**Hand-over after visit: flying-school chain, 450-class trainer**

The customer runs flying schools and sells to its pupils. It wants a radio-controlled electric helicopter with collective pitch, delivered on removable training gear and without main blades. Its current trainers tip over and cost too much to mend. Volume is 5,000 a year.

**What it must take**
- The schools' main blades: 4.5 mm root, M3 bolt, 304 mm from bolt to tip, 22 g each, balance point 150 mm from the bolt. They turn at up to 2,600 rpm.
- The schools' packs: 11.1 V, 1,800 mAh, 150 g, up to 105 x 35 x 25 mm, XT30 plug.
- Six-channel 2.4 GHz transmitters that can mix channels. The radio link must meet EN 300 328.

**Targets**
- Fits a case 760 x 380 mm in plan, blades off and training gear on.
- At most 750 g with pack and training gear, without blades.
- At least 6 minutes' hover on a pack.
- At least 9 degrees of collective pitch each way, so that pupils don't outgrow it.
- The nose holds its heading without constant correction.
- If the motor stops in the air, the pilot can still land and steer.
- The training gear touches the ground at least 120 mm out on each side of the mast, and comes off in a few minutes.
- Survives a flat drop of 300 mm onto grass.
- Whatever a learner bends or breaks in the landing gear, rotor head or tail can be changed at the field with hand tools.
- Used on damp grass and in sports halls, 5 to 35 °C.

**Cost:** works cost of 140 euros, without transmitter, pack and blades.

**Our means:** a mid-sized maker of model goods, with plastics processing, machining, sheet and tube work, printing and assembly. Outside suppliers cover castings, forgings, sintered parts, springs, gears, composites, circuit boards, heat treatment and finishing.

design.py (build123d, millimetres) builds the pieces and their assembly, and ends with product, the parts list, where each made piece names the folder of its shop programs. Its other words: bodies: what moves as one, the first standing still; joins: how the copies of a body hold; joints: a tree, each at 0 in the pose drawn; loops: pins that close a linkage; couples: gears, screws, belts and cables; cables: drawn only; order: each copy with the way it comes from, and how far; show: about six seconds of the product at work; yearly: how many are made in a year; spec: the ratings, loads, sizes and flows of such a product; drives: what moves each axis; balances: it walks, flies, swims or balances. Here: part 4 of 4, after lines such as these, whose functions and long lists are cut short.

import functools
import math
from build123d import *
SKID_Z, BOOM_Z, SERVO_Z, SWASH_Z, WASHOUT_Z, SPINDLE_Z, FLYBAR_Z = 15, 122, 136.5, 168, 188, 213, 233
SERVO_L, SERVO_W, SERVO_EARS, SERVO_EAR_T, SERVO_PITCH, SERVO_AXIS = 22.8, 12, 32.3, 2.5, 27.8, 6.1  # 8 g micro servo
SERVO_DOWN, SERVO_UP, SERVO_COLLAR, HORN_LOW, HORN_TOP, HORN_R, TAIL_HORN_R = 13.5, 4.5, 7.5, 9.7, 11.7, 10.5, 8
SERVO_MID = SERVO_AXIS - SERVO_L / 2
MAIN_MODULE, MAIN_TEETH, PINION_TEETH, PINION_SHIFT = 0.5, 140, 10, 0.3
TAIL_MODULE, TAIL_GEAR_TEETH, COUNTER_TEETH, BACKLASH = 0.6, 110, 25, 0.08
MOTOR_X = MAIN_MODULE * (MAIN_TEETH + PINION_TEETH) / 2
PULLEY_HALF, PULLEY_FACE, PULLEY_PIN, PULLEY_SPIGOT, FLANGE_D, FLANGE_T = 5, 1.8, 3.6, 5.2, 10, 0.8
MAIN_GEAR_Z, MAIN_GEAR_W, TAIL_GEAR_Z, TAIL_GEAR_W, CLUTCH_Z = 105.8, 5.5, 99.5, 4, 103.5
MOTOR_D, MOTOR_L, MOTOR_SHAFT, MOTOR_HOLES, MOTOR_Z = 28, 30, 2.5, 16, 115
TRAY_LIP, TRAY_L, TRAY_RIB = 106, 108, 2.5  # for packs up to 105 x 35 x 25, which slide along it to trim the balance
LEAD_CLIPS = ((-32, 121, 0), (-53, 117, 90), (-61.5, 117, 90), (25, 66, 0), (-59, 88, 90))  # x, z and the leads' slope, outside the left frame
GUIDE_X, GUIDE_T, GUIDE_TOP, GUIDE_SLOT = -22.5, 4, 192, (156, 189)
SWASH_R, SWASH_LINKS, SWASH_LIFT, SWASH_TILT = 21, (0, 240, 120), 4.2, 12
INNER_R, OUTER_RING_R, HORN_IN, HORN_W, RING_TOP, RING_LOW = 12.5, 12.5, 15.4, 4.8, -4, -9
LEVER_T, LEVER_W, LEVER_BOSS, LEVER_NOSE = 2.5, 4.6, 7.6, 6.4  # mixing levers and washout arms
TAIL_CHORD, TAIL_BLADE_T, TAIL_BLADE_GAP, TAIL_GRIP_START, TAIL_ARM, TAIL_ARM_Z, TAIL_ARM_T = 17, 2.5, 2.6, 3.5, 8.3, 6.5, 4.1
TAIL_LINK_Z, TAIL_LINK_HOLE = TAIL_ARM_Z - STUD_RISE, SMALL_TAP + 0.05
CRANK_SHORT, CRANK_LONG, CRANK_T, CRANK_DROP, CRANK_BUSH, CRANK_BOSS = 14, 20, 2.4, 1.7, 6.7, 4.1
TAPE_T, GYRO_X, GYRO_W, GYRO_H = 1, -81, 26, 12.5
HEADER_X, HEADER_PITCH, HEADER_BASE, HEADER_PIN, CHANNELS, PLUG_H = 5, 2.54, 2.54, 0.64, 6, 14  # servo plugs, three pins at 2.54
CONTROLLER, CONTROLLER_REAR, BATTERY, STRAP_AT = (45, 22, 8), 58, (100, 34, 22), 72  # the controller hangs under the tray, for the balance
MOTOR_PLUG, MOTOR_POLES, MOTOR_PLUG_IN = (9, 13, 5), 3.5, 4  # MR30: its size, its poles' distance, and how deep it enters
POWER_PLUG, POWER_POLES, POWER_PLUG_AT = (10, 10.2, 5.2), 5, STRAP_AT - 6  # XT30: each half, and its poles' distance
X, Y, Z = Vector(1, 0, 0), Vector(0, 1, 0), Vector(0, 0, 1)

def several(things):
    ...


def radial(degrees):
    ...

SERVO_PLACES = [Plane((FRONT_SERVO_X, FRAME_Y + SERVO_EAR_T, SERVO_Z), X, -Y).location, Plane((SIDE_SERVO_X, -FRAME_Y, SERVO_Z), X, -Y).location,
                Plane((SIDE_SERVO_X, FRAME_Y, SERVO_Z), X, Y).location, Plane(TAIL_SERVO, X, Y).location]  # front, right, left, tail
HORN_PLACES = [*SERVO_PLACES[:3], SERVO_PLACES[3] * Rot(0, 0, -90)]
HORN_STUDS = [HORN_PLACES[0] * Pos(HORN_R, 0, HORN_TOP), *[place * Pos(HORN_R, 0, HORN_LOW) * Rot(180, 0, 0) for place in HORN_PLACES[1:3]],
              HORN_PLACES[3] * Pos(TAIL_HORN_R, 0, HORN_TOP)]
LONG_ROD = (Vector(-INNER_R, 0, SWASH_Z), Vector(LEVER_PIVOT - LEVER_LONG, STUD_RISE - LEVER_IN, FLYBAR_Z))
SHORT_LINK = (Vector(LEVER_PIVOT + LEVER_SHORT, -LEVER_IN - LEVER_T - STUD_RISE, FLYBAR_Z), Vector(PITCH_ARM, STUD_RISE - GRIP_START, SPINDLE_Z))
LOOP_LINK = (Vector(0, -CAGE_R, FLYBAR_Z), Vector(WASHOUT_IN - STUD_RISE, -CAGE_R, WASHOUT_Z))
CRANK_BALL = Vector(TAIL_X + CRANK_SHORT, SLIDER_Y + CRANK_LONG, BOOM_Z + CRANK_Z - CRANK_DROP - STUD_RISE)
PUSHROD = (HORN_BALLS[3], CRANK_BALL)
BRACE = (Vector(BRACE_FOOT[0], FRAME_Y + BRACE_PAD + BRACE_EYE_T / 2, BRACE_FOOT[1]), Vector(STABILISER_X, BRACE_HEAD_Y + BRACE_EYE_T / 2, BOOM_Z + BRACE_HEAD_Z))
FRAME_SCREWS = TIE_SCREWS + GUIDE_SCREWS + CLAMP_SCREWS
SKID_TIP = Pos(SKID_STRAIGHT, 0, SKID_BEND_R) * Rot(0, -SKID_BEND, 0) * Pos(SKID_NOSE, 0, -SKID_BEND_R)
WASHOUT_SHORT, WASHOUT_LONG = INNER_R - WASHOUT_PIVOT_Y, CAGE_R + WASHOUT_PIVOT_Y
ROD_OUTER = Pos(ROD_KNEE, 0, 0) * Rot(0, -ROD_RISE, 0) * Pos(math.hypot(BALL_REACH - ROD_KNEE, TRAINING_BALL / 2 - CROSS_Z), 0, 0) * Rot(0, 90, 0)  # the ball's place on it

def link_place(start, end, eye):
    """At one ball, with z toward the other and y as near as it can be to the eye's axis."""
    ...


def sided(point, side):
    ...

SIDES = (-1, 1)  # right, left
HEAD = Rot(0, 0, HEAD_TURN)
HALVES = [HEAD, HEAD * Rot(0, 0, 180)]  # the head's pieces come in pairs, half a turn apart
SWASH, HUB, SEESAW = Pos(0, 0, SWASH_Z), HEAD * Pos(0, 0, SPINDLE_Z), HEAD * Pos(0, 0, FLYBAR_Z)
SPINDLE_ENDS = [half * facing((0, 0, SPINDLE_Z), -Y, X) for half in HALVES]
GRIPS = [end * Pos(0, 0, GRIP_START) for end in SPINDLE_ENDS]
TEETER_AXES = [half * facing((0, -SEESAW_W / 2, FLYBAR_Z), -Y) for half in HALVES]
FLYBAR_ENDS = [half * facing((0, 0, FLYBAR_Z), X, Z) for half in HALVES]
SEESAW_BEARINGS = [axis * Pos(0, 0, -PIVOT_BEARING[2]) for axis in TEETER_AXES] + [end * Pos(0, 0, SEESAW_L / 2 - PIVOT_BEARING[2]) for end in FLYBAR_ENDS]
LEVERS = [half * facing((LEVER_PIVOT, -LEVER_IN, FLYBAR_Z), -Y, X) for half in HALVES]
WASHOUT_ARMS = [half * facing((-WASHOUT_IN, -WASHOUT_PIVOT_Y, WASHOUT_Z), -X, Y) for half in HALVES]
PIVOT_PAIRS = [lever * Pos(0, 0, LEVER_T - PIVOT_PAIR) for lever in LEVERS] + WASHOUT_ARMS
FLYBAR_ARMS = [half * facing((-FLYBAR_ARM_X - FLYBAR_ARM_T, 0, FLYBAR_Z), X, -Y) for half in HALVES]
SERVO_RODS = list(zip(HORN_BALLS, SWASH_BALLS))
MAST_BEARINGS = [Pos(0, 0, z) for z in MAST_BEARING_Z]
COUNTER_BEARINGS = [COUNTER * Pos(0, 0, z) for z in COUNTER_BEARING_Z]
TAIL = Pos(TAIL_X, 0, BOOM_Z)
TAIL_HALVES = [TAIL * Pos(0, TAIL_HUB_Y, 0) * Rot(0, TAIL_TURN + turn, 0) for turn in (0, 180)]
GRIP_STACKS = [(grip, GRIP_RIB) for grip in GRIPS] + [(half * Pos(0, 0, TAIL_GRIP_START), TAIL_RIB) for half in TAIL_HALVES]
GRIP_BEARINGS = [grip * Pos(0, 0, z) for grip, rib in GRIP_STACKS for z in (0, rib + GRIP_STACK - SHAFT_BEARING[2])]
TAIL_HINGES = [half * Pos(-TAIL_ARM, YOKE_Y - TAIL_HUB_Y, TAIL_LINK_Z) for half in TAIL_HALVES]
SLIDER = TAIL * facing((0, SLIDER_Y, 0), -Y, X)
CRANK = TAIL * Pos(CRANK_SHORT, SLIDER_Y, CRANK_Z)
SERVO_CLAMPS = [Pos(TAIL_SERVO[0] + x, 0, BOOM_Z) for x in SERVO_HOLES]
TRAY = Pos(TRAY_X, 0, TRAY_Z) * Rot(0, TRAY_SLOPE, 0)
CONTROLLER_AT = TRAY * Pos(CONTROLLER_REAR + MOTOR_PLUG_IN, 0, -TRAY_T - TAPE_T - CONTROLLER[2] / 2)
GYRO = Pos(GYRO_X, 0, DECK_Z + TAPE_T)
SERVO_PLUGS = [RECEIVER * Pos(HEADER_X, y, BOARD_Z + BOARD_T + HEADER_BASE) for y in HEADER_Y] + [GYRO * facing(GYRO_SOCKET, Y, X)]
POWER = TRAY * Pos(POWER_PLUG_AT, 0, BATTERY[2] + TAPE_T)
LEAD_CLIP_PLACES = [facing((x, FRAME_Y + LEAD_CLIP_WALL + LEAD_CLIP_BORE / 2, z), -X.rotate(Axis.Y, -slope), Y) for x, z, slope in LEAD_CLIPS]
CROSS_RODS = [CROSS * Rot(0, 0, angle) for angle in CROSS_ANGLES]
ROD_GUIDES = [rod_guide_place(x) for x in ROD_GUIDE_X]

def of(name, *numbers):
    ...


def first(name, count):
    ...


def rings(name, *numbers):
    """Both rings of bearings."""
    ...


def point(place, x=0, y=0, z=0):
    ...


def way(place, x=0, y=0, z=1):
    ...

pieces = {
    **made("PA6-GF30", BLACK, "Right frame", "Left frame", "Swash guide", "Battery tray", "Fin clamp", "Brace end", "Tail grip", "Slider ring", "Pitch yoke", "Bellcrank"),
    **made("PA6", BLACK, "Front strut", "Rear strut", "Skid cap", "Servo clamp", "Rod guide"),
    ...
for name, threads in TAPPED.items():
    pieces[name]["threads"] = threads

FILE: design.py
bodies = {
    "frame": ["Right frame-1"],
    "rotor": ["Mast-1", "Mast collar-1", *first("Collar screw", 2), "Clutch sleeve-1", "Tail drive gear-1", *first("Mast bolt", 2), *first("Mast nut", 2),
              *first("Mast bearing inner", 2), "Rotor hub-1", "Head button-1", *first("Phase pin", 2), "Spindle-1", *first("Damper", 4), *first("Damper sleeve", 2), *first("Spindle washer", 2),
              *first("Spindle screw", 2), *of("Shaft bearing inner", 3, 4, 5, 6), *first("Thrust shaft race", 2), *first("Grip spacer", 2), *first("Pivot screw", 2), *first("Pivot bearing inner", 2)],
    "main gear": ["Main gear-1", "Roller clutch-1"],
    "motor": ["Motor rotor-1", "Pinion-1"],
    "countershaft": ["Countershaft-1", "Counter gear-1", "Counter spacer-1", "Pulley-1", "Pulley flange-1", *first("Cross pin", 2), *first("Shaft bearing inner", 2)],
    "tail rotor": ["Tail shaft-1", "Pulley-2", "Pulley flange-2", "Cross pin-3", *first("Tail bearing inner", 2), "Tail hub-1", "Tail hub screw-1", *first("Tail grip screw", 2),
                   *of("Shaft bearing inner", 7, 8, 9, 10), *of("Thrust shaft race", 3, 4), *of("Grip spacer", 3, 4)],
    "centre ball": ["Centre ball-1"],
    "inner ring": ["Swash inner ring-1", "Centre race-1", "Swash bearing inner-1", *first("Inner stud", 4)],
    "outer ring": ["Swash outer ring-1", "Swash bearing outer-1", *first("Outer stud", 3), "Guide pin-1"],
    "washout": ["Washout base-1", *first("Washout screw", 2), *of("Pivot bearing inner", 9, 10, 11, 12), *of("Pivot shim", 3, 4)],
    "seesaw": ["Seesaw-1", *first("Pivot bearing outer", 4), *first("Lever screw", 2), *first("Lever spacer", 2), *of("Pivot bearing inner", 5, 6, 7, 8), *first("Pivot shim", 2)],
    "flybar": ["Flybar-1", *of("Pivot bearing inner", 3, 4), *[copy for name in ("Flybar spacer", "Flybar arm", "Arm screw", "Cage rod", "Cage screw", "Cage stud", "Flybar weight", "Weight screw", "Paddle nut", "Paddle") for copy in first(name, 2)]],
    "slider": ["Slider sleeve-1", *first("Slider bearing inner", 2), "Slider spacer-1", "Pitch yoke-1", *first("Link screw", 2)],
    "slider ring": ["Slider ring-1", *first("Slider bearing outer", 2), "Slider stud-1"],
    "bellcrank": ["Bellcrank-1", "Crank stud-1"],
    "pushrod": ["Pushrod-1", *first("Pushrod end", 2)],
}


def joint(name, kind, on, moves, place, axis=(0, 0, 1), limit=None, **more):
    return {"name": name, "type": kind, "on": on, "moves": moves, "at": point(place), "axis": way(place, *axis), **({"range": [-limit, limit]} if limit else {}), **more}


def ball_loop(one, other, place):
    return {"type": "ball", "between": [one, other], "at": point(place), "axis": way(place)}


def link_joint(name, on, place):
    """A link that hangs on a ball; place has z along the link."""
    return {**joint(name, "ball", on, name, place), "range": {"tilt": [-50, 50], "lean": [-50, 50], "turn": [-20, 20]}}


SERVOS = ("front servo", "right servo", "left servo", "tail servo")
joints = [
    joint("rotor", "hinge", "frame", "rotor", MAST_BEARINGS[1], (0, 0, -1)),
    joint("main gear", "hinge", "frame", "main gear", Pos(0, 0, MAIN_GEAR_Z), (0, 0, -1)),
    joint("motor", "hinge", "frame", "motor", Pos(MOTOR_X, 0, MOTOR_Z)),
    joint("countershaft", "hinge", "frame", "countershaft", COUNTER_BEARINGS[1]),
    joint("tail rotor", "hinge", "frame", "tail rotor", TAIL, (0, -1, 0)),
    *[joint(name, "hinge", "frame", name, place * Pos(0, 0, SERVO_COLLAR), limit=45) for name, place in zip(SERVOS, SERVO_PLACES)],
    # The transmitter's mixing sets the swashplate's travel: 23 degrees of a servo for collective, and the rest for cyclic
    joint("swash lift", "slide", "rotor", "centre ball", SWASH, limit=SWASH_LIFT),
    {**joint("swash", "ball", "centre ball", "inner ring", SWASH), "range": {"tilt": [-SWASH_TILT, SWASH_TILT], "lean": [-SWASH_TILT, SWASH_TILT], "turn": [-2, 2]}},
    joint("swash bearing", "hinge", "inner ring", "outer ring", SWASH),
    joint("washout", "slide", "rotor", "washout", Pos(0, 0, WASHOUT_Z), limit=2.8),
    joint("teeter", "hinge", "rotor", "seesaw", SEESAW, (0, 1, 0), 15),
    joint("paddle pitch", "hinge", "seesaw", "flybar", SEESAW, (1, 0, 0), 21),
    joint("tail slider", "slide", "tail rotor", "slider", SLIDER, limit=4),
    joint("slider ring", "hinge", "slider", "slider ring", SLIDER),
    joint("bellcrank", "hinge", "frame", "bellcrank", CRANK, limit=16.5),
    link_joint("pushrod", "tail servo", link_place(*PUSHROD, Y)),
]
loops = [{"type": "slot", "between": ["frame", "outer ring"], "at": [GUIDE_X - GUIDE_T / 2, 0, SWASH_Z], "axis": [1, 0, 0], "along": [0, 0, 1]},
         ball_loop("pushrod", "bellcrank", Pos(CRANK_BALL)),
         # the ball under the slider ring stands in an upright bore of the bellcrank
         {"type": "slot", "between": ["bellcrank", "slider ring"], "at": point(CRANK, -CRANK_SHORT), "axis": [1, 0, 0], "along": [0, 0, 1]}]
for k, name in enumerate(SERVOS, 1):
    bodies[name] = [f"Servo shaft-{k}", f"Servo horn-{k}", f"Horn screw-{k}", f"Horn stud-{k}", f"Horn nut-{k}"]
for k, ends in enumerate(SERVO_RODS, 1):
    bodies[f"servo rod {k}"] = [f"Servo rod-{k}", *of("Servo rod end", 2 * k - 1, 2 * k)]
    joints.append(link_joint(f"servo rod {k}", SERVOS[k - 1], link_place(*ends, Y)))
    loops.append(ball_loop(f"servo rod {k}", "outer ring", Pos(ends[1])))
for k, half in enumerate(HALVES, 1):
    pair = (2 * k - 1, 2 * k)
    bodies |= {
        f"grip {k}": [f"Main grip-{k}", *of("Shaft bearing outer", 2 * k + 1, 2 * k + 2), f"Thrust housing race-{k}", f"Grip stud-{k}"],
        f"lever {k}": [f"Mixing lever-{k}", *of("Pivot bearing outer", 2 * k + 3, 2 * k + 4), *of("Lever stud", *pair)],
        f"washout arm {k}": [f"Washout arm-{k}", *of("Pivot bearing outer", 2 * k + 7, 2 * k + 8), f"Washout stud-{k}"],
        f"washout link {k}": [f"Washout link-{k}", f"Washout pin-{k}"],
        f"loop link {k}": [f"Loop link-{k}"], f"short link {k}": [f"Short link-{k}"], f"long rod {k}": [f"Long rod-{k}", *of("Long rod end", *pair)],
        f"tail grip {k}": [f"Tail grip-{k}", *of("Shaft bearing outer", 2 * k + 5, 2 * k + 6), f"Thrust housing race-{k + 2}", f"Tail grip stud-{k}", f"Tail blade-{k}", f"Blade bolt-{k}", f"Blade nut-{k}"],
        f"tail link {k}": [f"Tail link-{k}"]}
    joints += [
        joint(f"blade pitch {k}", "hinge", "rotor", f"grip {k}", GRIPS[k - 1], limit=32),
        joint(f"lever {k}", "hinge", "seesaw", f"lever {k}", LEVERS[k - 1], limit=28),
        joint(f"washout arm {k}", "hinge", "washout", f"washout arm {k}", WASHOUT_ARMS[k - 1], limit=28),
        joint(f"washout link {k}", "hinge", f"washout arm {k}", f"washout link {k}", WASHOUT_ARMS[k - 1] * Pos(-WASHOUT_SHORT, 0, LEVER_T / 2), limit=29),
        link_joint(f"loop link {k}", "flybar", half * link_place(*LOOP_LINK, Y)),
        link_joint(f"short link {k}", f"lever {k}", half * link_place(*SHORT_LINK, Y)),
        link_joint(f"long rod {k}", "inner ring", half * link_place(*LONG_ROD, X)),
        joint(f"tail pitch {k}", "hinge", "tail rotor", f"tail grip {k}", GRIP_BEARINGS[2 * k + 2], limit=29),
        joint(f"tail link {k}", "hinge", "slider", f"tail link {k}", TAIL_HINGES[k - 1], limit=5)]
    loops += [
        ball_loop(f"washout link {k}", "inner ring", half * Pos(0, -INNER_R, SWASH_Z)),
        ball_loop(f"loop link {k}", f"washout arm {3 - k}", half * Pos(LOOP_LINK[1])),
        ball_loop(f"short link {k}", f"grip {k}", half * Pos(SHORT_LINK[1])),
        ball_loop(f"long rod {k}", f"lever {k}", half * Pos(LONG_ROD[1])),
        ball_loop(f"tail link {k}", f"tail grip {k}", TAIL_HALVES[k - 1] * Pos(-TAIL_ARM, 0, TAIL_LINK_Z))]


def joined(how, these, those):
    """Copies joined in pairs, or all to the one."""
    these, those = several(these), several(those)
    return [[one, those[k * len(those) // len(these)], how] for k, one in enumerate(these)]


TAIL_PLUG = f"Servo plug-{CHANNELS + 1}"
joins = [
    # In a moulded bore a press may come out as a push fit: cross pins, the clutch's knurl, shoulders and the slider's flare carry the load
    *joined("press", ["Pinion-1", "Roller clutch-1", "Counter gear-1", "Pulley-1", "Pulley-2"], ["Motor rotor-1", "Main gear-1", "Countershaft-1", "Countershaft-1", "Tail shaft-1"]),
    *joined("weld", first("Pulley flange", 2), first("Pulley", 2)), *joined("press", first("Cross pin", 3), ["Countershaft-1", "Countershaft-1", "Tail shaft-1"]),
    # Retaining compound, in the metal seats: a press that outlasts their tolerance would crush such thin rings
    *joined("glue", first("Phase pin", 2), "Rotor hub-1"), *joined("glue", ["Guide pin-1", "Swash bearing outer-1"], "Swash outer ring-1"),
    *joined("glue", ["Centre race-1", "Swash bearing inner-1"], "Swash inner ring-1"), *joined("glue", first("Tail bearing outer", 2), "Tail case-1"),
    *joined("glue", first("Pivot bearing outer", 4), "Seesaw-1"), *joined("glue", of("Pivot bearing outer", *range(5, 13)), first("Mixing lever", 2) + first("Washout arm", 2)),
    *joined("glue", of("Shaft bearing outer", 3, 5), first("Main grip", 2)),  # the outer bearings float, so that the thrust bearings take the blades' pull
    # Thread lock, which a key undoes, wherever a screw enters metal
    *[join for screw, count, metal, copies in (
        ("Pivot screw", 2, "Rotor hub", 1), ("Head button", 1, "Rotor hub", 1), ("Spindle screw", 2, "Spindle", 1), ("Lever screw", 2, "Seesaw", 1), ("Washout screw", 2, "Washout base", 1),
        ("Cage screw", 2, "Cage rod", 2), ("Arm screw", 2, "Flybar arm", 2), ("Weight screw", 2, "Flybar weight", 2), ("Collar screw", 2, "Mast collar", 1), ("Tail grip screw", 2, "Tail hub", 1),
        ("Tail hub screw", 1, "Tail hub", 1), ("Crank screw", 1, "Tail case", 1), ("Pinch screw", 1, "Tail case", 1), ("Boom screw", 1, "Tail case", 1), ("Short fin screw", 1, "Tail case", 1),
        ("Guard screw", 1, "Belt guard", 1), ("Fin screw", 1, "Belt guard", 1),
        ("Motor screw", 2, "Motor stator", 1), ("Mount screw", 4, "Motor mount", 1), ("Post screw", 2, "Canopy post", 2), ("Horn stud", 4, "Horn nut", 4),
        ("Outer stud", 3, "Swash outer ring", 1), ("Inner stud", 4, "Swash inner ring", 1), ("Washout stud", 2, "Washout arm", 2), ("Grip stud", 2, "Main grip", 2),
        ("Lever stud", 4, "Mixing lever", 2), ("Cage stud", 2, "Cage rod", 2), ("Paddle nut", 2, "Flybar", 1)) for join in joined("glue", first(screw, count), first(metal, copies))],
    # Cyanoacrylate in the threads in nylon, but only thread lock in the paddles', behind their lock nuts, so that they unscrew at the field
    *joined("glue", first("Paddle", 2), "Flybar-1"), *joined("glue", [*first("Tail grip stud", 2), "Slider stud-1", "Crank stud-1"], [*first("Tail grip", 2), "Slider ring-1", "Bellcrank-1"]),
    *joined("press", first("Washout pin", 2), first("Washout link", 2)), *joined("press", of("Shaft bearing outer", 7, 8, 9, 10), first("Tail grip", 2)),
    *joined("press", first("Servo horn", 4), first("Servo shaft", 4)),  # splined and screwed on; the splines aren't drawn
    *joined("tie", "Panel tie-1", "Right frame-1"), *joined("glue", first("Lead clip", len(LEAD_CLIPS)), "Left frame-1"), *joined("glue", "Plug pad-1", "Battery-1"),
    *joined("solder", [*first("Servo header", CHANNELS), "Aerial-1"], "Receiver board-1"), *joined("press", first("Servo plug", CHANNELS), first("Servo header", CHANNELS)),
    *joined("press", ["Power plug-1", "Motor plug-1", TAIL_PLUG], ["Battery socket-1", "Speed controller-1", "Gyro-1"]),  # sprung contacts hold the plugs, and a hand parts them
    *joined("press", first("Slider bearing outer", 2), "Slider ring-1"), *joined("stake", "Slider sleeve-1", "Pitch yoke-1"),
    *joined("clamp", ["Right frame-1", "Left frame-1", "Tail case-1", "Fin clamp-1", *first("Servo clamp", 2), *first("Rod guide", 2)], "Boom-1"),
    *joined("glue", first("Brace end", 4), first("Brace rod", 2)), *joined("glue", first("Skid cap", 4), first("Skid", 2)),
    *joined("glue", "Right canopy-1", "Left canopy-1"),
    *[join for bridge in ("Canopy clip-1", "Ridge strip-1", "Windscreen-1") for join in joined("glue", ["Right canopy-1", "Left canopy-1"], bridge)],
    *joined("glue", first("Cross bush", 4), "Cross hub-1"), *joined("glue", first("Cross rod", 4), first("Cross bush", 4)),
    *[join for name in ("Hub sleeve", "Ball sleeve", "Tip sleeve") for join in joined("press", first(name, 4), first("Cross rod", 4))],
    *joined("tie", first("Skid tie", 4), first("Cross rod", 4)), *joined("tie", first("Skid tie", 4), of("Skid", 1, 2, 2, 1)),
    *joined("glue", ["Gyro tape-1", "Receiver tape-1", "Controller tape-1"], ["Right frame-1", "Right frame-1", "Battery tray-1"]),
    *joined("glue", ["Gyro tape-1", "Receiver tape-1", "Controller tape-1"], ["Gyro-1", "Receiver tray-1", "Speed controller-1"]),
    *joined("tie", ["Battery-1", "Battery tray-1", "Battery socket-1", "Speed controller-1"], "Battery strap-1"),
    *joined("snap", first("Grommet", 2), ["Right canopy-1", "Left canopy-1"]), *joined("snap", first("Grommet", 2), first("Canopy post", 2)),
]


# ---- Order of assembly
def put(names, source=None, travel=20):
    names = [name for entry in several(names) for name in several(entry)]
    return {"put": names, **({"from": [round(v, 5) for v in source], "travel": travel} if source else {})}


def put_by(names, *moves):
    """Put in along several straight moves, listed from its place outward."""
    return {"put": several(names), "path": [[round(v, 4) for v in move] for move in moves]}


def group(name, *steps):
    return {"group": name, "steps": [step for entry in steps for step in several(entry)]}


def each(name, places, numbers=None, sign=1, travel=20):
    """Copies that come in along the z of their places, a step each."""
    return [put(f"{name}-{k}", Vector(way(place)) * sign, travel) for k, place in zip(numbers or range(1, len(places) + 1), places)]


def out(place, x=0, y=0, z=1):
    return Vector(way(place, x, y, z))


def rod_group(name, wire, ends, balls):
    along = (balls[1] - balls[0]).normalized()
    return group(name, put(wire), put(ends[0], -along), put(ends[1], along))


def servo(k):
    return [f"Servo case-{k}", f"Servo shaft-{k}"]


def horn_steps(k):
    """A swash servo's horn goes on with its rod; the rod's upper ball is later screwed in through the eye."""
    axis, stud = out(HORN_PLACES[k - 1]), out(HORN_STUDS[k - 1])
    rod = rod_group(f"servo rod {k}", f"Servo rod-{k}", of("Servo rod end", 2 * k - 1, 2 * k), SERVO_RODS[k - 1])
    return [group(f"horn {k}", put(f"Servo horn-{k}"), put(f"Horn stud-{k}", stud), put(f"Horn nut-{k}", -stud), rod, put(f"@servo rod {k}", stud)), put(f"@horn {k}", axis), put(f"Horn screw-{k}", axis)]


def grip_bearings(k):
    """Into the main grips, 1 and 2, or the tail grips, 3 and 4."""
    outward = out(GRIP_STACKS[k - 1][0])
    return [put(rings("Shaft", 2 * k + 1), -outward), put([f"Thrust housing race-{k}", f"Thrust shaft race-{k}"], outward, 30), put(f"Grip spacer-{k}", outward, 30), put(rings("Shaft", 2 * k + 2), outward, 30)]


def pivot_bearings(k):
    """Into the mixing levers, 1 and 2, or the washout arms, 3 and 4."""
    outward = out(PIVOT_PAIRS[k - 1])
    return [put(rings("Pivot", 2 * k + 3), -outward), put(f"Pivot shim-{k}", outward), put(rings("Pivot", 2 * k + 4), outward)]


def snap_on(name, ball, last_ball, last_eye, *moves):
    """A link goes on one ball, and is then swung onto the other."""
    axis = (last_ball - ball).cross(last_eye).normalized()
    return {**put_by(name, *moves), "turn": {"at": list(ball), "axis": list(axis), "angle": round(math.degrees(3.2 / (last_ball - ball).length), 1)}}


U, V = out(HEAD, 1, 0, 0), out(HEAD, 0, 1, 0)  # along the flybar, along the spindle
TURNS, AFT = (1, -1), (PUSHROD[1] - PUSHROD[0]).normalized()
order = [
    put("Left frame-1"), put("Canopy post-2", Y), put("Post screw-2", -Y),
    put(servo(1), Y), put(first("Servo screw", 2), Y), horn_steps(1),
    group("countershaft", put("Countershaft-1"), put("Counter gear-1", -Z), put("Cross pin-1", X), put(rings("Shaft", 1), -Z), put("Counter spacer-1", Z, 30), put(rings("Shaft", 2), Z),
          group("front pulley", put("Pulley-1"), put("Pulley flange-1", -Z)), put("@front pulley", Z), put("Cross pin-2", X)),
    put("@countershaft", -Y, 40), put(rings("Mast", 1), -Y), put(rings("Mast", 2), -Y), put("Swash guide-1", -Y),
    # The four screws of the boom clamp are drawn tight only when the belt has its tension
    group("right side", put("Right frame-1"), put("Canopy post-1", -Y), put("Post screw-1", Y)), put("@right side", -Y, 40), put(first("Frame screw", len(FRAME_SCREWS)), -Y, 25),
    put("Battery tray-1", out(TRAY)), put(of("Tray screw", 1, 2), -Y), put(of("Tray screw", 3, 4), Y),
    put(["Rear strut-1", "Front strut-1"], -Z), put(first("Strut screw", 4), Z, 8), put(first("Skid", 2), X, 180), put("Skid screw-1", -Y), put("Skid screw-2", Y),
    put(of("Skid cap", 1, 3), -X), put(of("Skid cap", 2, 4), out(SKID_TIP, 1, 0, 0)),
    put("Controller tape-1", -out(TRAY)), put("Speed controller-1", -out(TRAY)),
    group("gears", put("Main gear-1"), put("Roller clutch-1", Z), put("Clutch sleeve-1", Z, 30), put("Tail drive gear-1", -Z)),
    put_by("@gears", X * 1.8, Y * -60), put("Mast-1", Z, 70), put("Mast bolt-1", U, 15), put("Mast nut-1", -U, 6),
    put("Mast collar-1", Z, 70), put("Collar screw-1", radial(225), 5), put("Collar screw-2", radial(315), 5),
    group("motor", put("Motor mount-1"), put(["Motor stator-1", "Motor rotor-1"], Z), put(first("Motor screw", 2), -Z), put("Pinion-1", -Z)),
    put("@motor", Z, 70), put(of("Mount screw", 1, 2), -Y), put(of("Mount screw", 3, 4), Y), put_by("Motor plug-1", out(TRAY, -MOTOR_PLUG_IN - 0.3, 0, 0), out(TRAY, 0, 0, -15)),
    *[step for k, side in ((2, -Y), (3, Y)) for step in (put(servo(k), side), put(of("Servo screw", 2 * k - 1, 2 * k), side), horn_steps(k))],
    put("Gyro tape-1", Z), put("Gyro-1", Z),
    # Every lead now hangs from its unit: they are plugged into the receiver while it is in the hand, and it slides in from behind with them
    group("receiver", put("Receiver tray-1"), group("board", put("Receiver board-1"), [put(part, Z) for part in (*first("Servo header", CHANNELS), "Aerial-1")]), put("@board", Z), put("Receiver lid-1", Z, 40),
          put(first("Receiver screw", 2), -Z), put("Receiver tape-1", -Z), [put(plug, Z) for plug in first("Servo plug", CHANNELS)]),
    put_by("@receiver", Z * 0.5, X * -60), {"put": ["Panel tie-1"], "in_place": "tied"}, put(first("Lead clip", len(LEAD_CLIPS)), Y),

    group("boom",
          put("Boom-1"), put(first("Rod guide", 2), -X, 220), put("Fin clamp-1", -Z), put("Stabiliser-1", Z), put(first("Stabiliser screw", 2), Z), put(first("Servo clamp", 2), X, 70),
          *[put(f"Clip screw-{k}", out(clip, 0, -1, 0)) for k, clip in enumerate(SERVO_CLAMPS + ROD_GUIDES, 1)],
          put("Tail case-1", -X), put(["Boom screw-1", "Pinch screw-1"], -Y), *[put_by(rings("Tail", k), -side * PULLEY_HALF * Y, X * -20) for k, side in enumerate(SIDES, 1)]),
    put("@boom", -X, 40),
    # The endless belt is drawn through the boom first, and the rear pulley goes into the case with the belt round it
    group("rear pulley", put("Pulley-2"), put("Pulley flange-2", -Y)), put("@rear pulley", -X), {"put": ["Belt-1"], "in_place": "threaded"}, put("Tail shaft-1", -Y, 30), put("Cross pin-3", Z),
    put("Belt guard-1", Z), put("Guard screw-1", -Y), put("Vertical fin-1", Y), put(["Fin screw-1", "Short fin screw-1"], Y, 25),
    group("slider", put("Slider ring-1"), put(rings("Slider", 1), Y), put("Slider spacer-1", -Y), put(rings("Slider", 2), -Y), put("Pitch yoke-1", -Y), put("Slider sleeve-1", Y), put("Slider stud-1", -Z)),
    put("@slider", -Y, 35), group("bellcrank", put("Bellcrank-1"), put("Crank bush-1", -Z)), put("@bellcrank", -Z), put("Crank screw-1", -Z),
    group("tail rotor", put("Tail hub-1"), *[[
        group(f"tail grip {k}", put(f"Tail grip-{k}"), grip_bearings(k + 2), put(f"Tail grip stud-{k}", -out(half)), put(f"Tail link-{k}", -out(half))),
        put(f"@tail grip {k}", out(half)), put(f"Tail grip screw-{k}", out(half)), put(f"Tail blade-{k}", out(half)), put(f"Blade bolt-{k}", -Y), put(f"Blade nut-{k}", Y, 5)]
        for k, half in enumerate(TAIL_HALVES, 1)]),
    put("@tail rotor", -Y), put("Tail hub screw-1", out(TAIL_HALVES[0], 1, 0, 0)), each("Link screw", TAIL_HINGES),
    put(servo(4), -Y), put(of("Servo screw", 7, 8), -Y), put("Servo horn-4", Y), put("Horn screw-4", Y), put(TAIL_PLUG, Y),
    put("Pushrod-1", AFT, 320), put("Pushrod end-1", -AFT, 12), put("Pushrod end-2", AFT), put("Horn nut-4", Z, 6), put("Horn stud-4", Y), put("Crank stud-1", -Z),
    *[step for k, side in enumerate(SIDES, 1) for step in (
        rod_group(f"brace {k}", f"Brace rod-{k}", of("Brace end", 2 * k - 1, 2 * k), [sided(end, side) for end in BRACE]), put(f"@brace {k}", side * Y), put(of("Brace screw", 2 * k - 1, 2 * k), side * Y))],

    group("swashplate", put("Swash inner ring-1"), put(["Centre ball-1", "Centre race-1"], Z), *[put(f"Inner stud-{k}", axis) for k, axis in enumerate((-U, U, -V, V), 1)], put(rings("Swash", 1), -Z),
          put("Swash outer ring-1", -Z)),
    put("@swashplate", Z, 60), put("Guide pin-1", -X), *[put(f"Outer stud-{k}", radial(angle)) for k, angle in enumerate(SWASH_LINKS, 1)],
    group("washout", put("Washout base-1"), *[[
        group(f"washout arm {k}", put(f"Washout arm-{k}"), pivot_bearings(k + 2), put(f"Washout stud-{k}", -out(arm))), put(f"@washout arm {k}", out(arm)), put(f"Washout screw-{k}", out(arm))]
        for k, arm in enumerate(WASHOUT_ARMS, 1)]),
    put("@washout", Z, 40), *[put(f"Washout link-{k}", -V * turn) for k, turn in enumerate(TURNS, 1)], each("Washout pin", WASHOUT_ARMS),
    group("head", put("Rotor hub-1"), put(first("Phase pin", 2), -Z), put("Head button-1", Z),
          group("seesaw", put("Seesaw-1"), *[put(rings("Pivot", k), out(place)) for k, place in enumerate(SEESAW_BEARINGS, 1)]), put("@seesaw", U), each("Pivot screw", TEETER_AXES),
          *[[put(f"Lever spacer-{k}", out(lever)),
             group(f"lever {k}", put(f"Mixing lever-{k}"), pivot_bearings(k), put(f"Lever stud-{2 * k - 1}", -out(lever)), put(f"Lever stud-{2 * k}", out(lever))),
             put(f"@lever {k}", out(lever)), put(f"Lever screw-{k}", out(lever))] for k, lever in enumerate(LEVERS, 1)],
          *[put(f"Damper-{k}", out(SPINDLE_ENDS[k > 2])) for k in (1, 2, 3, 4)], put("Spindle-1", V, 50), each("Damper sleeve", SPINDLE_ENDS)),
    put("@head", Z, 40), put("Mast bolt-2", U), put("Mast nut-2", -U),
    *[step for k, half in enumerate(HALVES, 1) for step in (
        rod_group(f"long rod {k}", f"Long rod-{k}", of("Long rod end", 2 * k - 1, 2 * k), [Vector(point(half, *end)) for end in LONG_ROD]),
        snap_on(f"@long rod {k}", *[Vector(point(half, *end)) for end in LONG_ROD[::-1]], out(half, -1, 0, 0), out(half, 0, 2.8, 0), out(half, -3, 0, 0), Z * 80))],
    put("Flybar-1", U, 250), each("Flybar spacer", FLYBAR_ENDS, travel=120),
    *[step for k, arm in enumerate(FLYBAR_ARMS, 1) for step in (
        group(f"flybar arm {k}", put(f"Flybar arm-{k}"), put(f"Cage rod-{k}", out(arm)), put(f"Cage screw-{k}", -out(arm)), put(f"Cage stud-{k}", out(arm))),
        put(f"@flybar arm {k}", -out(arm), 130), put(f"Arm screw-{k}", Z))],
    *each("Flybar weight", FLYBAR_ENDS, travel=30), put(first("Weight screw", 2), Z), *each("Paddle nut", FLYBAR_ENDS), *each("Paddle", FLYBAR_ENDS),  # each nut is tightened when its paddle lies level
    *[step for k, grip in enumerate(GRIPS, 1) for step in (
        put(f"Loop link-{k}", out(grip), 30),
        group(f"grip {k}", put(f"Main grip-{k}"), grip_bearings(k), put(f"Grip stud-{k}", -out(grip))),
        put(f"@grip {k}", out(grip)), put(f"Spindle washer-{k}", out(grip), 25), put(f"Spindle screw-{k}", out(grip), 25), put(f"Short link-{k}", out(grip, 1, 0, 0)))],

    put("Battery-1", out(TRAY), 40), put("Plug pad-1", out(TRAY)), put("Battery socket-1", out(TRAY)), put("Power plug-1", out(TRAY, -1, 0, 0)), {"put": ["Battery strap-1"], "in_place": "tied"},
    group("canopy", put("Right canopy-1"), put(["Canopy clip-1", "Ridge strip-1"], Y), put("Left canopy-1", Y), put("Windscreen-1", Z, 60), put("Grommet-1", -Y), put("Grommet-2", Y)),
    put_by("@canopy", X * 15, X * 245 - Z * 25),
    group("training cross", put("Cross hub-1"), *[[
        put(f"Cross bush-{k}", out(rod, 1, 0, 0)), group(f"leg {k}", put(f"Cross rod-{k}"), put(f"Hub sleeve-{k}", out(rod, -1, 0, 0), 30), put(f"Ball sleeve-{k}", out(rod * ROD_OUTER), 70),
                                                         put(f"Training ball-{k}", out(rod * ROD_OUTER), 55), put(f"Tip sleeve-{k}", out(rod * ROD_OUTER))), put(f"@leg {k}", out(rod, 1, 0, 0))]
        for k, rod in enumerate(CROSS_RODS, 1)]),
    put("@training cross", -Z, 45), {"put": first("Skid tie", 4), "in_place": "tied"},
]
order = [step for entry in order for step in several(entry)]


# ---- Cables
def cable(d, colour, *points, core=0):
    """Through points on the frame; its direction at each follows its neighbours, unless (point, direction) is given. A core lies so many diameters aside."""
    spots = [p[0] if isinstance(p[0], Vector) else Vector(p) for p in points]
    ways = [(p[1] if isinstance(p[0], Vector) else spots[min(k + 1, len(spots) - 1)] - spots[max(k - 1, 0)]).normalized() for k, p in enumerate(points)]
    through, across, last = [], X, ways[-1]
    for spot, along in zip(spots[::-1], ways[::-1]):
        across, last = across - (last + along) * (across.dot(along) / (1 + last.dot(along))) if core else across, along
        through.insert(0, ["frame", [round(v, 2) for v in spot + across * core * d], [round(v, 3) for v in along]])
    return {"d": d, "finish": f"{colour} rubber", "through": through}


def servo_lead(*points):
    """Earth, 5 V and pulse, side by side."""
    return [cable(SERVO_CORE, colour, *points, core=core) for core, colour in ((-1, "black"), (0, "red"), (1, "white"))]


def terminal(place, at, along):
    return (place * Pos(at)).position, out(place, *along)


def from_servo(k):
    end = 1 if k in (1, 4) else -1
    return terminal(SERVO_PLACES[k - 1], (SERVO_MID + end * SERVO_L / 2, 0, 2.5 - SERVO_DOWN), (end, 0, 0))


def into_plug(k):
    return terminal(SERVO_PLUGS[k - 1], (0, 0, PLUG_H), (0, 0, -1))


def from_controller(side, along):
    return terminal(CONTROLLER_AT, (along, side * CONTROLLER[1] / 2, -0.8), (0, side, 0))


def through_clip(k, layer=0, way=1):
    """Leads lie in a clip in layers, from the frame outward."""
    return terminal(LEAD_CLIP_PLACES[k - 1], (layer * 1.2, 0, 0), (0, 0, way))


def down_to_plug(k, clip, layer, x):
    """Down the outside of the left frame, which parts it from the belt, and in through the window above the receiver."""
    return through_clip(clip, layer), (Vector(x, 14, 104.5 - 1.6 * layer), Vector(0, -1, -0.3)), into_plug(k)

def from_gyro(x):
    return terminal(GYRO, (x, GYRO_W / 2 - 0.5, GYRO_H + 2), (0, 1, 0))


POWER_WIRE, PHASE_WIRE, SERVO_CORE = 3, 2.3, 1  # silicone wire of 1.3 and 0.8 mm2, for 25 A; a core for 3 A
POLES = (("red", -1), ("black", 1))
# 11.1 V: the battery, 36 A, through the keyed plug pair, which is the disconnect, to the speed controller, 25 A (red and black wires).
#   Motor: the controller's three-phase bridge, 25 A peak, by the keyed MR30 plug and three phase wires; it senses the back voltage, so there is no encoder, and no brake.
#   As in such models, there is no fuse, which would drop it from the air: the controller cuts the motor on too much current or heat, and at 3 V a cell.
# 5 V: the controller's regulator, 3 A, up its throttle lead to plug 4 and the receiver's rail.
#   Right, left and front servo, 0.6 A each at stall: the receiver's pulse outputs at plugs 1, 2 and 3, a three-core lead each.
#   Gyro, 40 mA: rudder and gain pulses from plugs 5 and 6. Tail servo, 0.6 A: the gyro's output, at plug 7.
# 3.3 V: the receiver's regulator, 150 mA, for its radio and its processor. Stop: the controller cuts the motor when the radio signal or the battery fails.
cables = [
    *[cable(POWER_WIRE, colour, terminal(TRAY, (TRAY_LIP - 8, side * POWER_POLES / 2, BATTERY[2]), (-1, 0, 0.35)),
            terminal(POWER, (POWER_PLUG[0], side * POWER_POLES / 2, POWER_PLUG[2] / 2), (-1, 0, 0))) for colour, side in POLES],
    *[cable(POWER_WIRE, colour, terminal(POWER, (-POWER_PLUG[0], side * POWER_POLES / 2, POWER_PLUG[2] / 2), (-1, 0, 0)), terminal(TRAY, (40 - 2.5 * side, -12, BATTERY[2] + 3.4), (0, -1, -0.1)),
            terminal(TRAY, (48 - 2.5 * side, -24, 13), (0.6, 0, -1)), terminal(TRAY, (60 - 2 * side, -23, 0), (0.3, 0.3, -1)), (from_controller(-1, -1.6 * side - 0.6)[0], Y)) for colour, side in POLES],
    *[cable(PHASE_WIRE, colour, terminal(CONTROLLER_AT, (-MOTOR_PLUG[0], k * MOTOR_POLES, 0), (-1, 0, 0)), terminal(TRAY, (34, k * MOTOR_POLES, -10), (-1, 0, -0.4)),
            (Vector(60 + 2.6 * k, 13, 76), Vector(-0.6, 1, 0.1)), (Vector(49 + 2.6 * k, 26, 89), Vector(-0.5, 0.2, 1)),
            (Vector(MOTOR_X + 2 + 2.6 * k, 28, 110), Vector(-0.3, 0, 1)), (Vector(MOTOR_X + 2.4 * k, MOTOR_D / 2 - 0.2, MOTOR_Z + 4), -Y)) for colour, k in (("red", -1), ("black", 0), ("yellow", 1))],
    *servo_lead(from_servo(2), (Vector(-53, 3, 133), Vector(-0.1, 1, -0.3)), (Vector(-54, 13, 129.5), Vector(0, 1, -0.3)), *down_to_plug(1, 2, 0, -54)),
    *servo_lead(from_servo(3), (Vector(-50, 6.5, 131), Vector(-0.6, 0.7, -0.6)), (Vector(-54, 12.5, 127), Vector(0, 1, -0.4)), *down_to_plug(2, 2, -1, -54)),
    *servo_lead(from_servo(1), (Vector(20, 26, 129), -Z), (Vector(11, 22, 121.5), Vector(-1, -0.3, 0)), through_clip(1), (Vector(-46, 19.5, 127), -X), *down_to_plug(3, 2, 1, -54)),
    *servo_lead(from_controller(1, 0), (Vector(96, 20, 70), -X), (55, 18, 64.5), through_clip(4), (-20, 18, 71), (Vector(-50, 17.5, 74), Vector(-1, 0, 0.3)), through_clip(5, way=-1),
                (Vector(-58, 14, 99.5), -Y), into_plug(4)),
    *servo_lead(from_gyro(2.5), (-72, 20, 146), (-63, 19, 131), *down_to_plug(5, 3, -1, -59)),
    cable(SERVO_CORE, "yellow", from_gyro(0.4), (-74.5, 21, 145), (-65, 20, 130), *down_to_plug(6, 3, 0, -59)),  # the gyro's gain
    *servo_lead(from_servo(4), (Vector(-92, -11, 96), Y), (-89, 10, 98), (Vector(-88, 21, 114), Z), (Vector(-87, 25.5, 134), Z), into_plug(7)),
]

MAIN_RATIO, TAIL_RATIO = MAIN_TEETH / PINION_TEETH, TAIL_GEAR_TEETH / COUNTER_TEETH
product = {
    "name": "Belt-driven collective-pitch model helicopter",
    "yearly": 5000,
    "pieces": pieces, "bodies": bodies, "joins": joins, "joints": joints, "loops": loops, "cables": cables, "order": order,
    "couples": [{"follows": "main gear", "drive": "rotor", "ratio": 1, "between": ["Roller clutch-1", "Clutch sleeve-1"], "friction": True},
                {"follows": "motor", "drive": "main gear", "ratio": MAIN_RATIO, "between": ["Pinion-1", "Main gear-1"]},
                {"follows": "countershaft", "drive": "rotor", "ratio": TAIL_RATIO, "between": ["Counter gear-1", "Tail drive gear-1"]},
                {"follows": "tail rotor", "drive": "countershaft", "ratio": 1, "between": ["Pulley-2", "Pulley-1"], "belt": "Belt-1"}],
    # The motor gives 0.0025 N m an ampere: 0.035 at 14 A and 0.06 at 25 A, through 14:1 at 93 %
    "drives": [{"joint": "rotor", "by": ["Motor stator-1", "Motor rotor-1"], "rated": 0.45, "peak": 0.78, "speed": 15600},
               *[{"joint": name, "by": servo(k), "rated": 0.04, "peak": 0.12, "speed": 545} for k, name in enumerate(SERVOS, 1)]],
    "balances": True,
    "show": [{"move": dict(zip(("rotor", *SERVOS), values)), "seconds": seconds, "steady": True} for seconds, *values in (
        (1, 90, 0, 0, 0, 0), (1.2, 270, 22, 22, -22, 40), (1.4, 480, -22, -22, 22, -40), (1, 660, 0, -18, -18, -20), (1, 840, 0, 18, 18, 20), (1, 1080, 0, 0, 0, 0))],
    "spec": {"grams": 656, "volts": 11.1},  # 670 g flying, less 45 g of blades, plus 31 g of training cross: an estimate
}
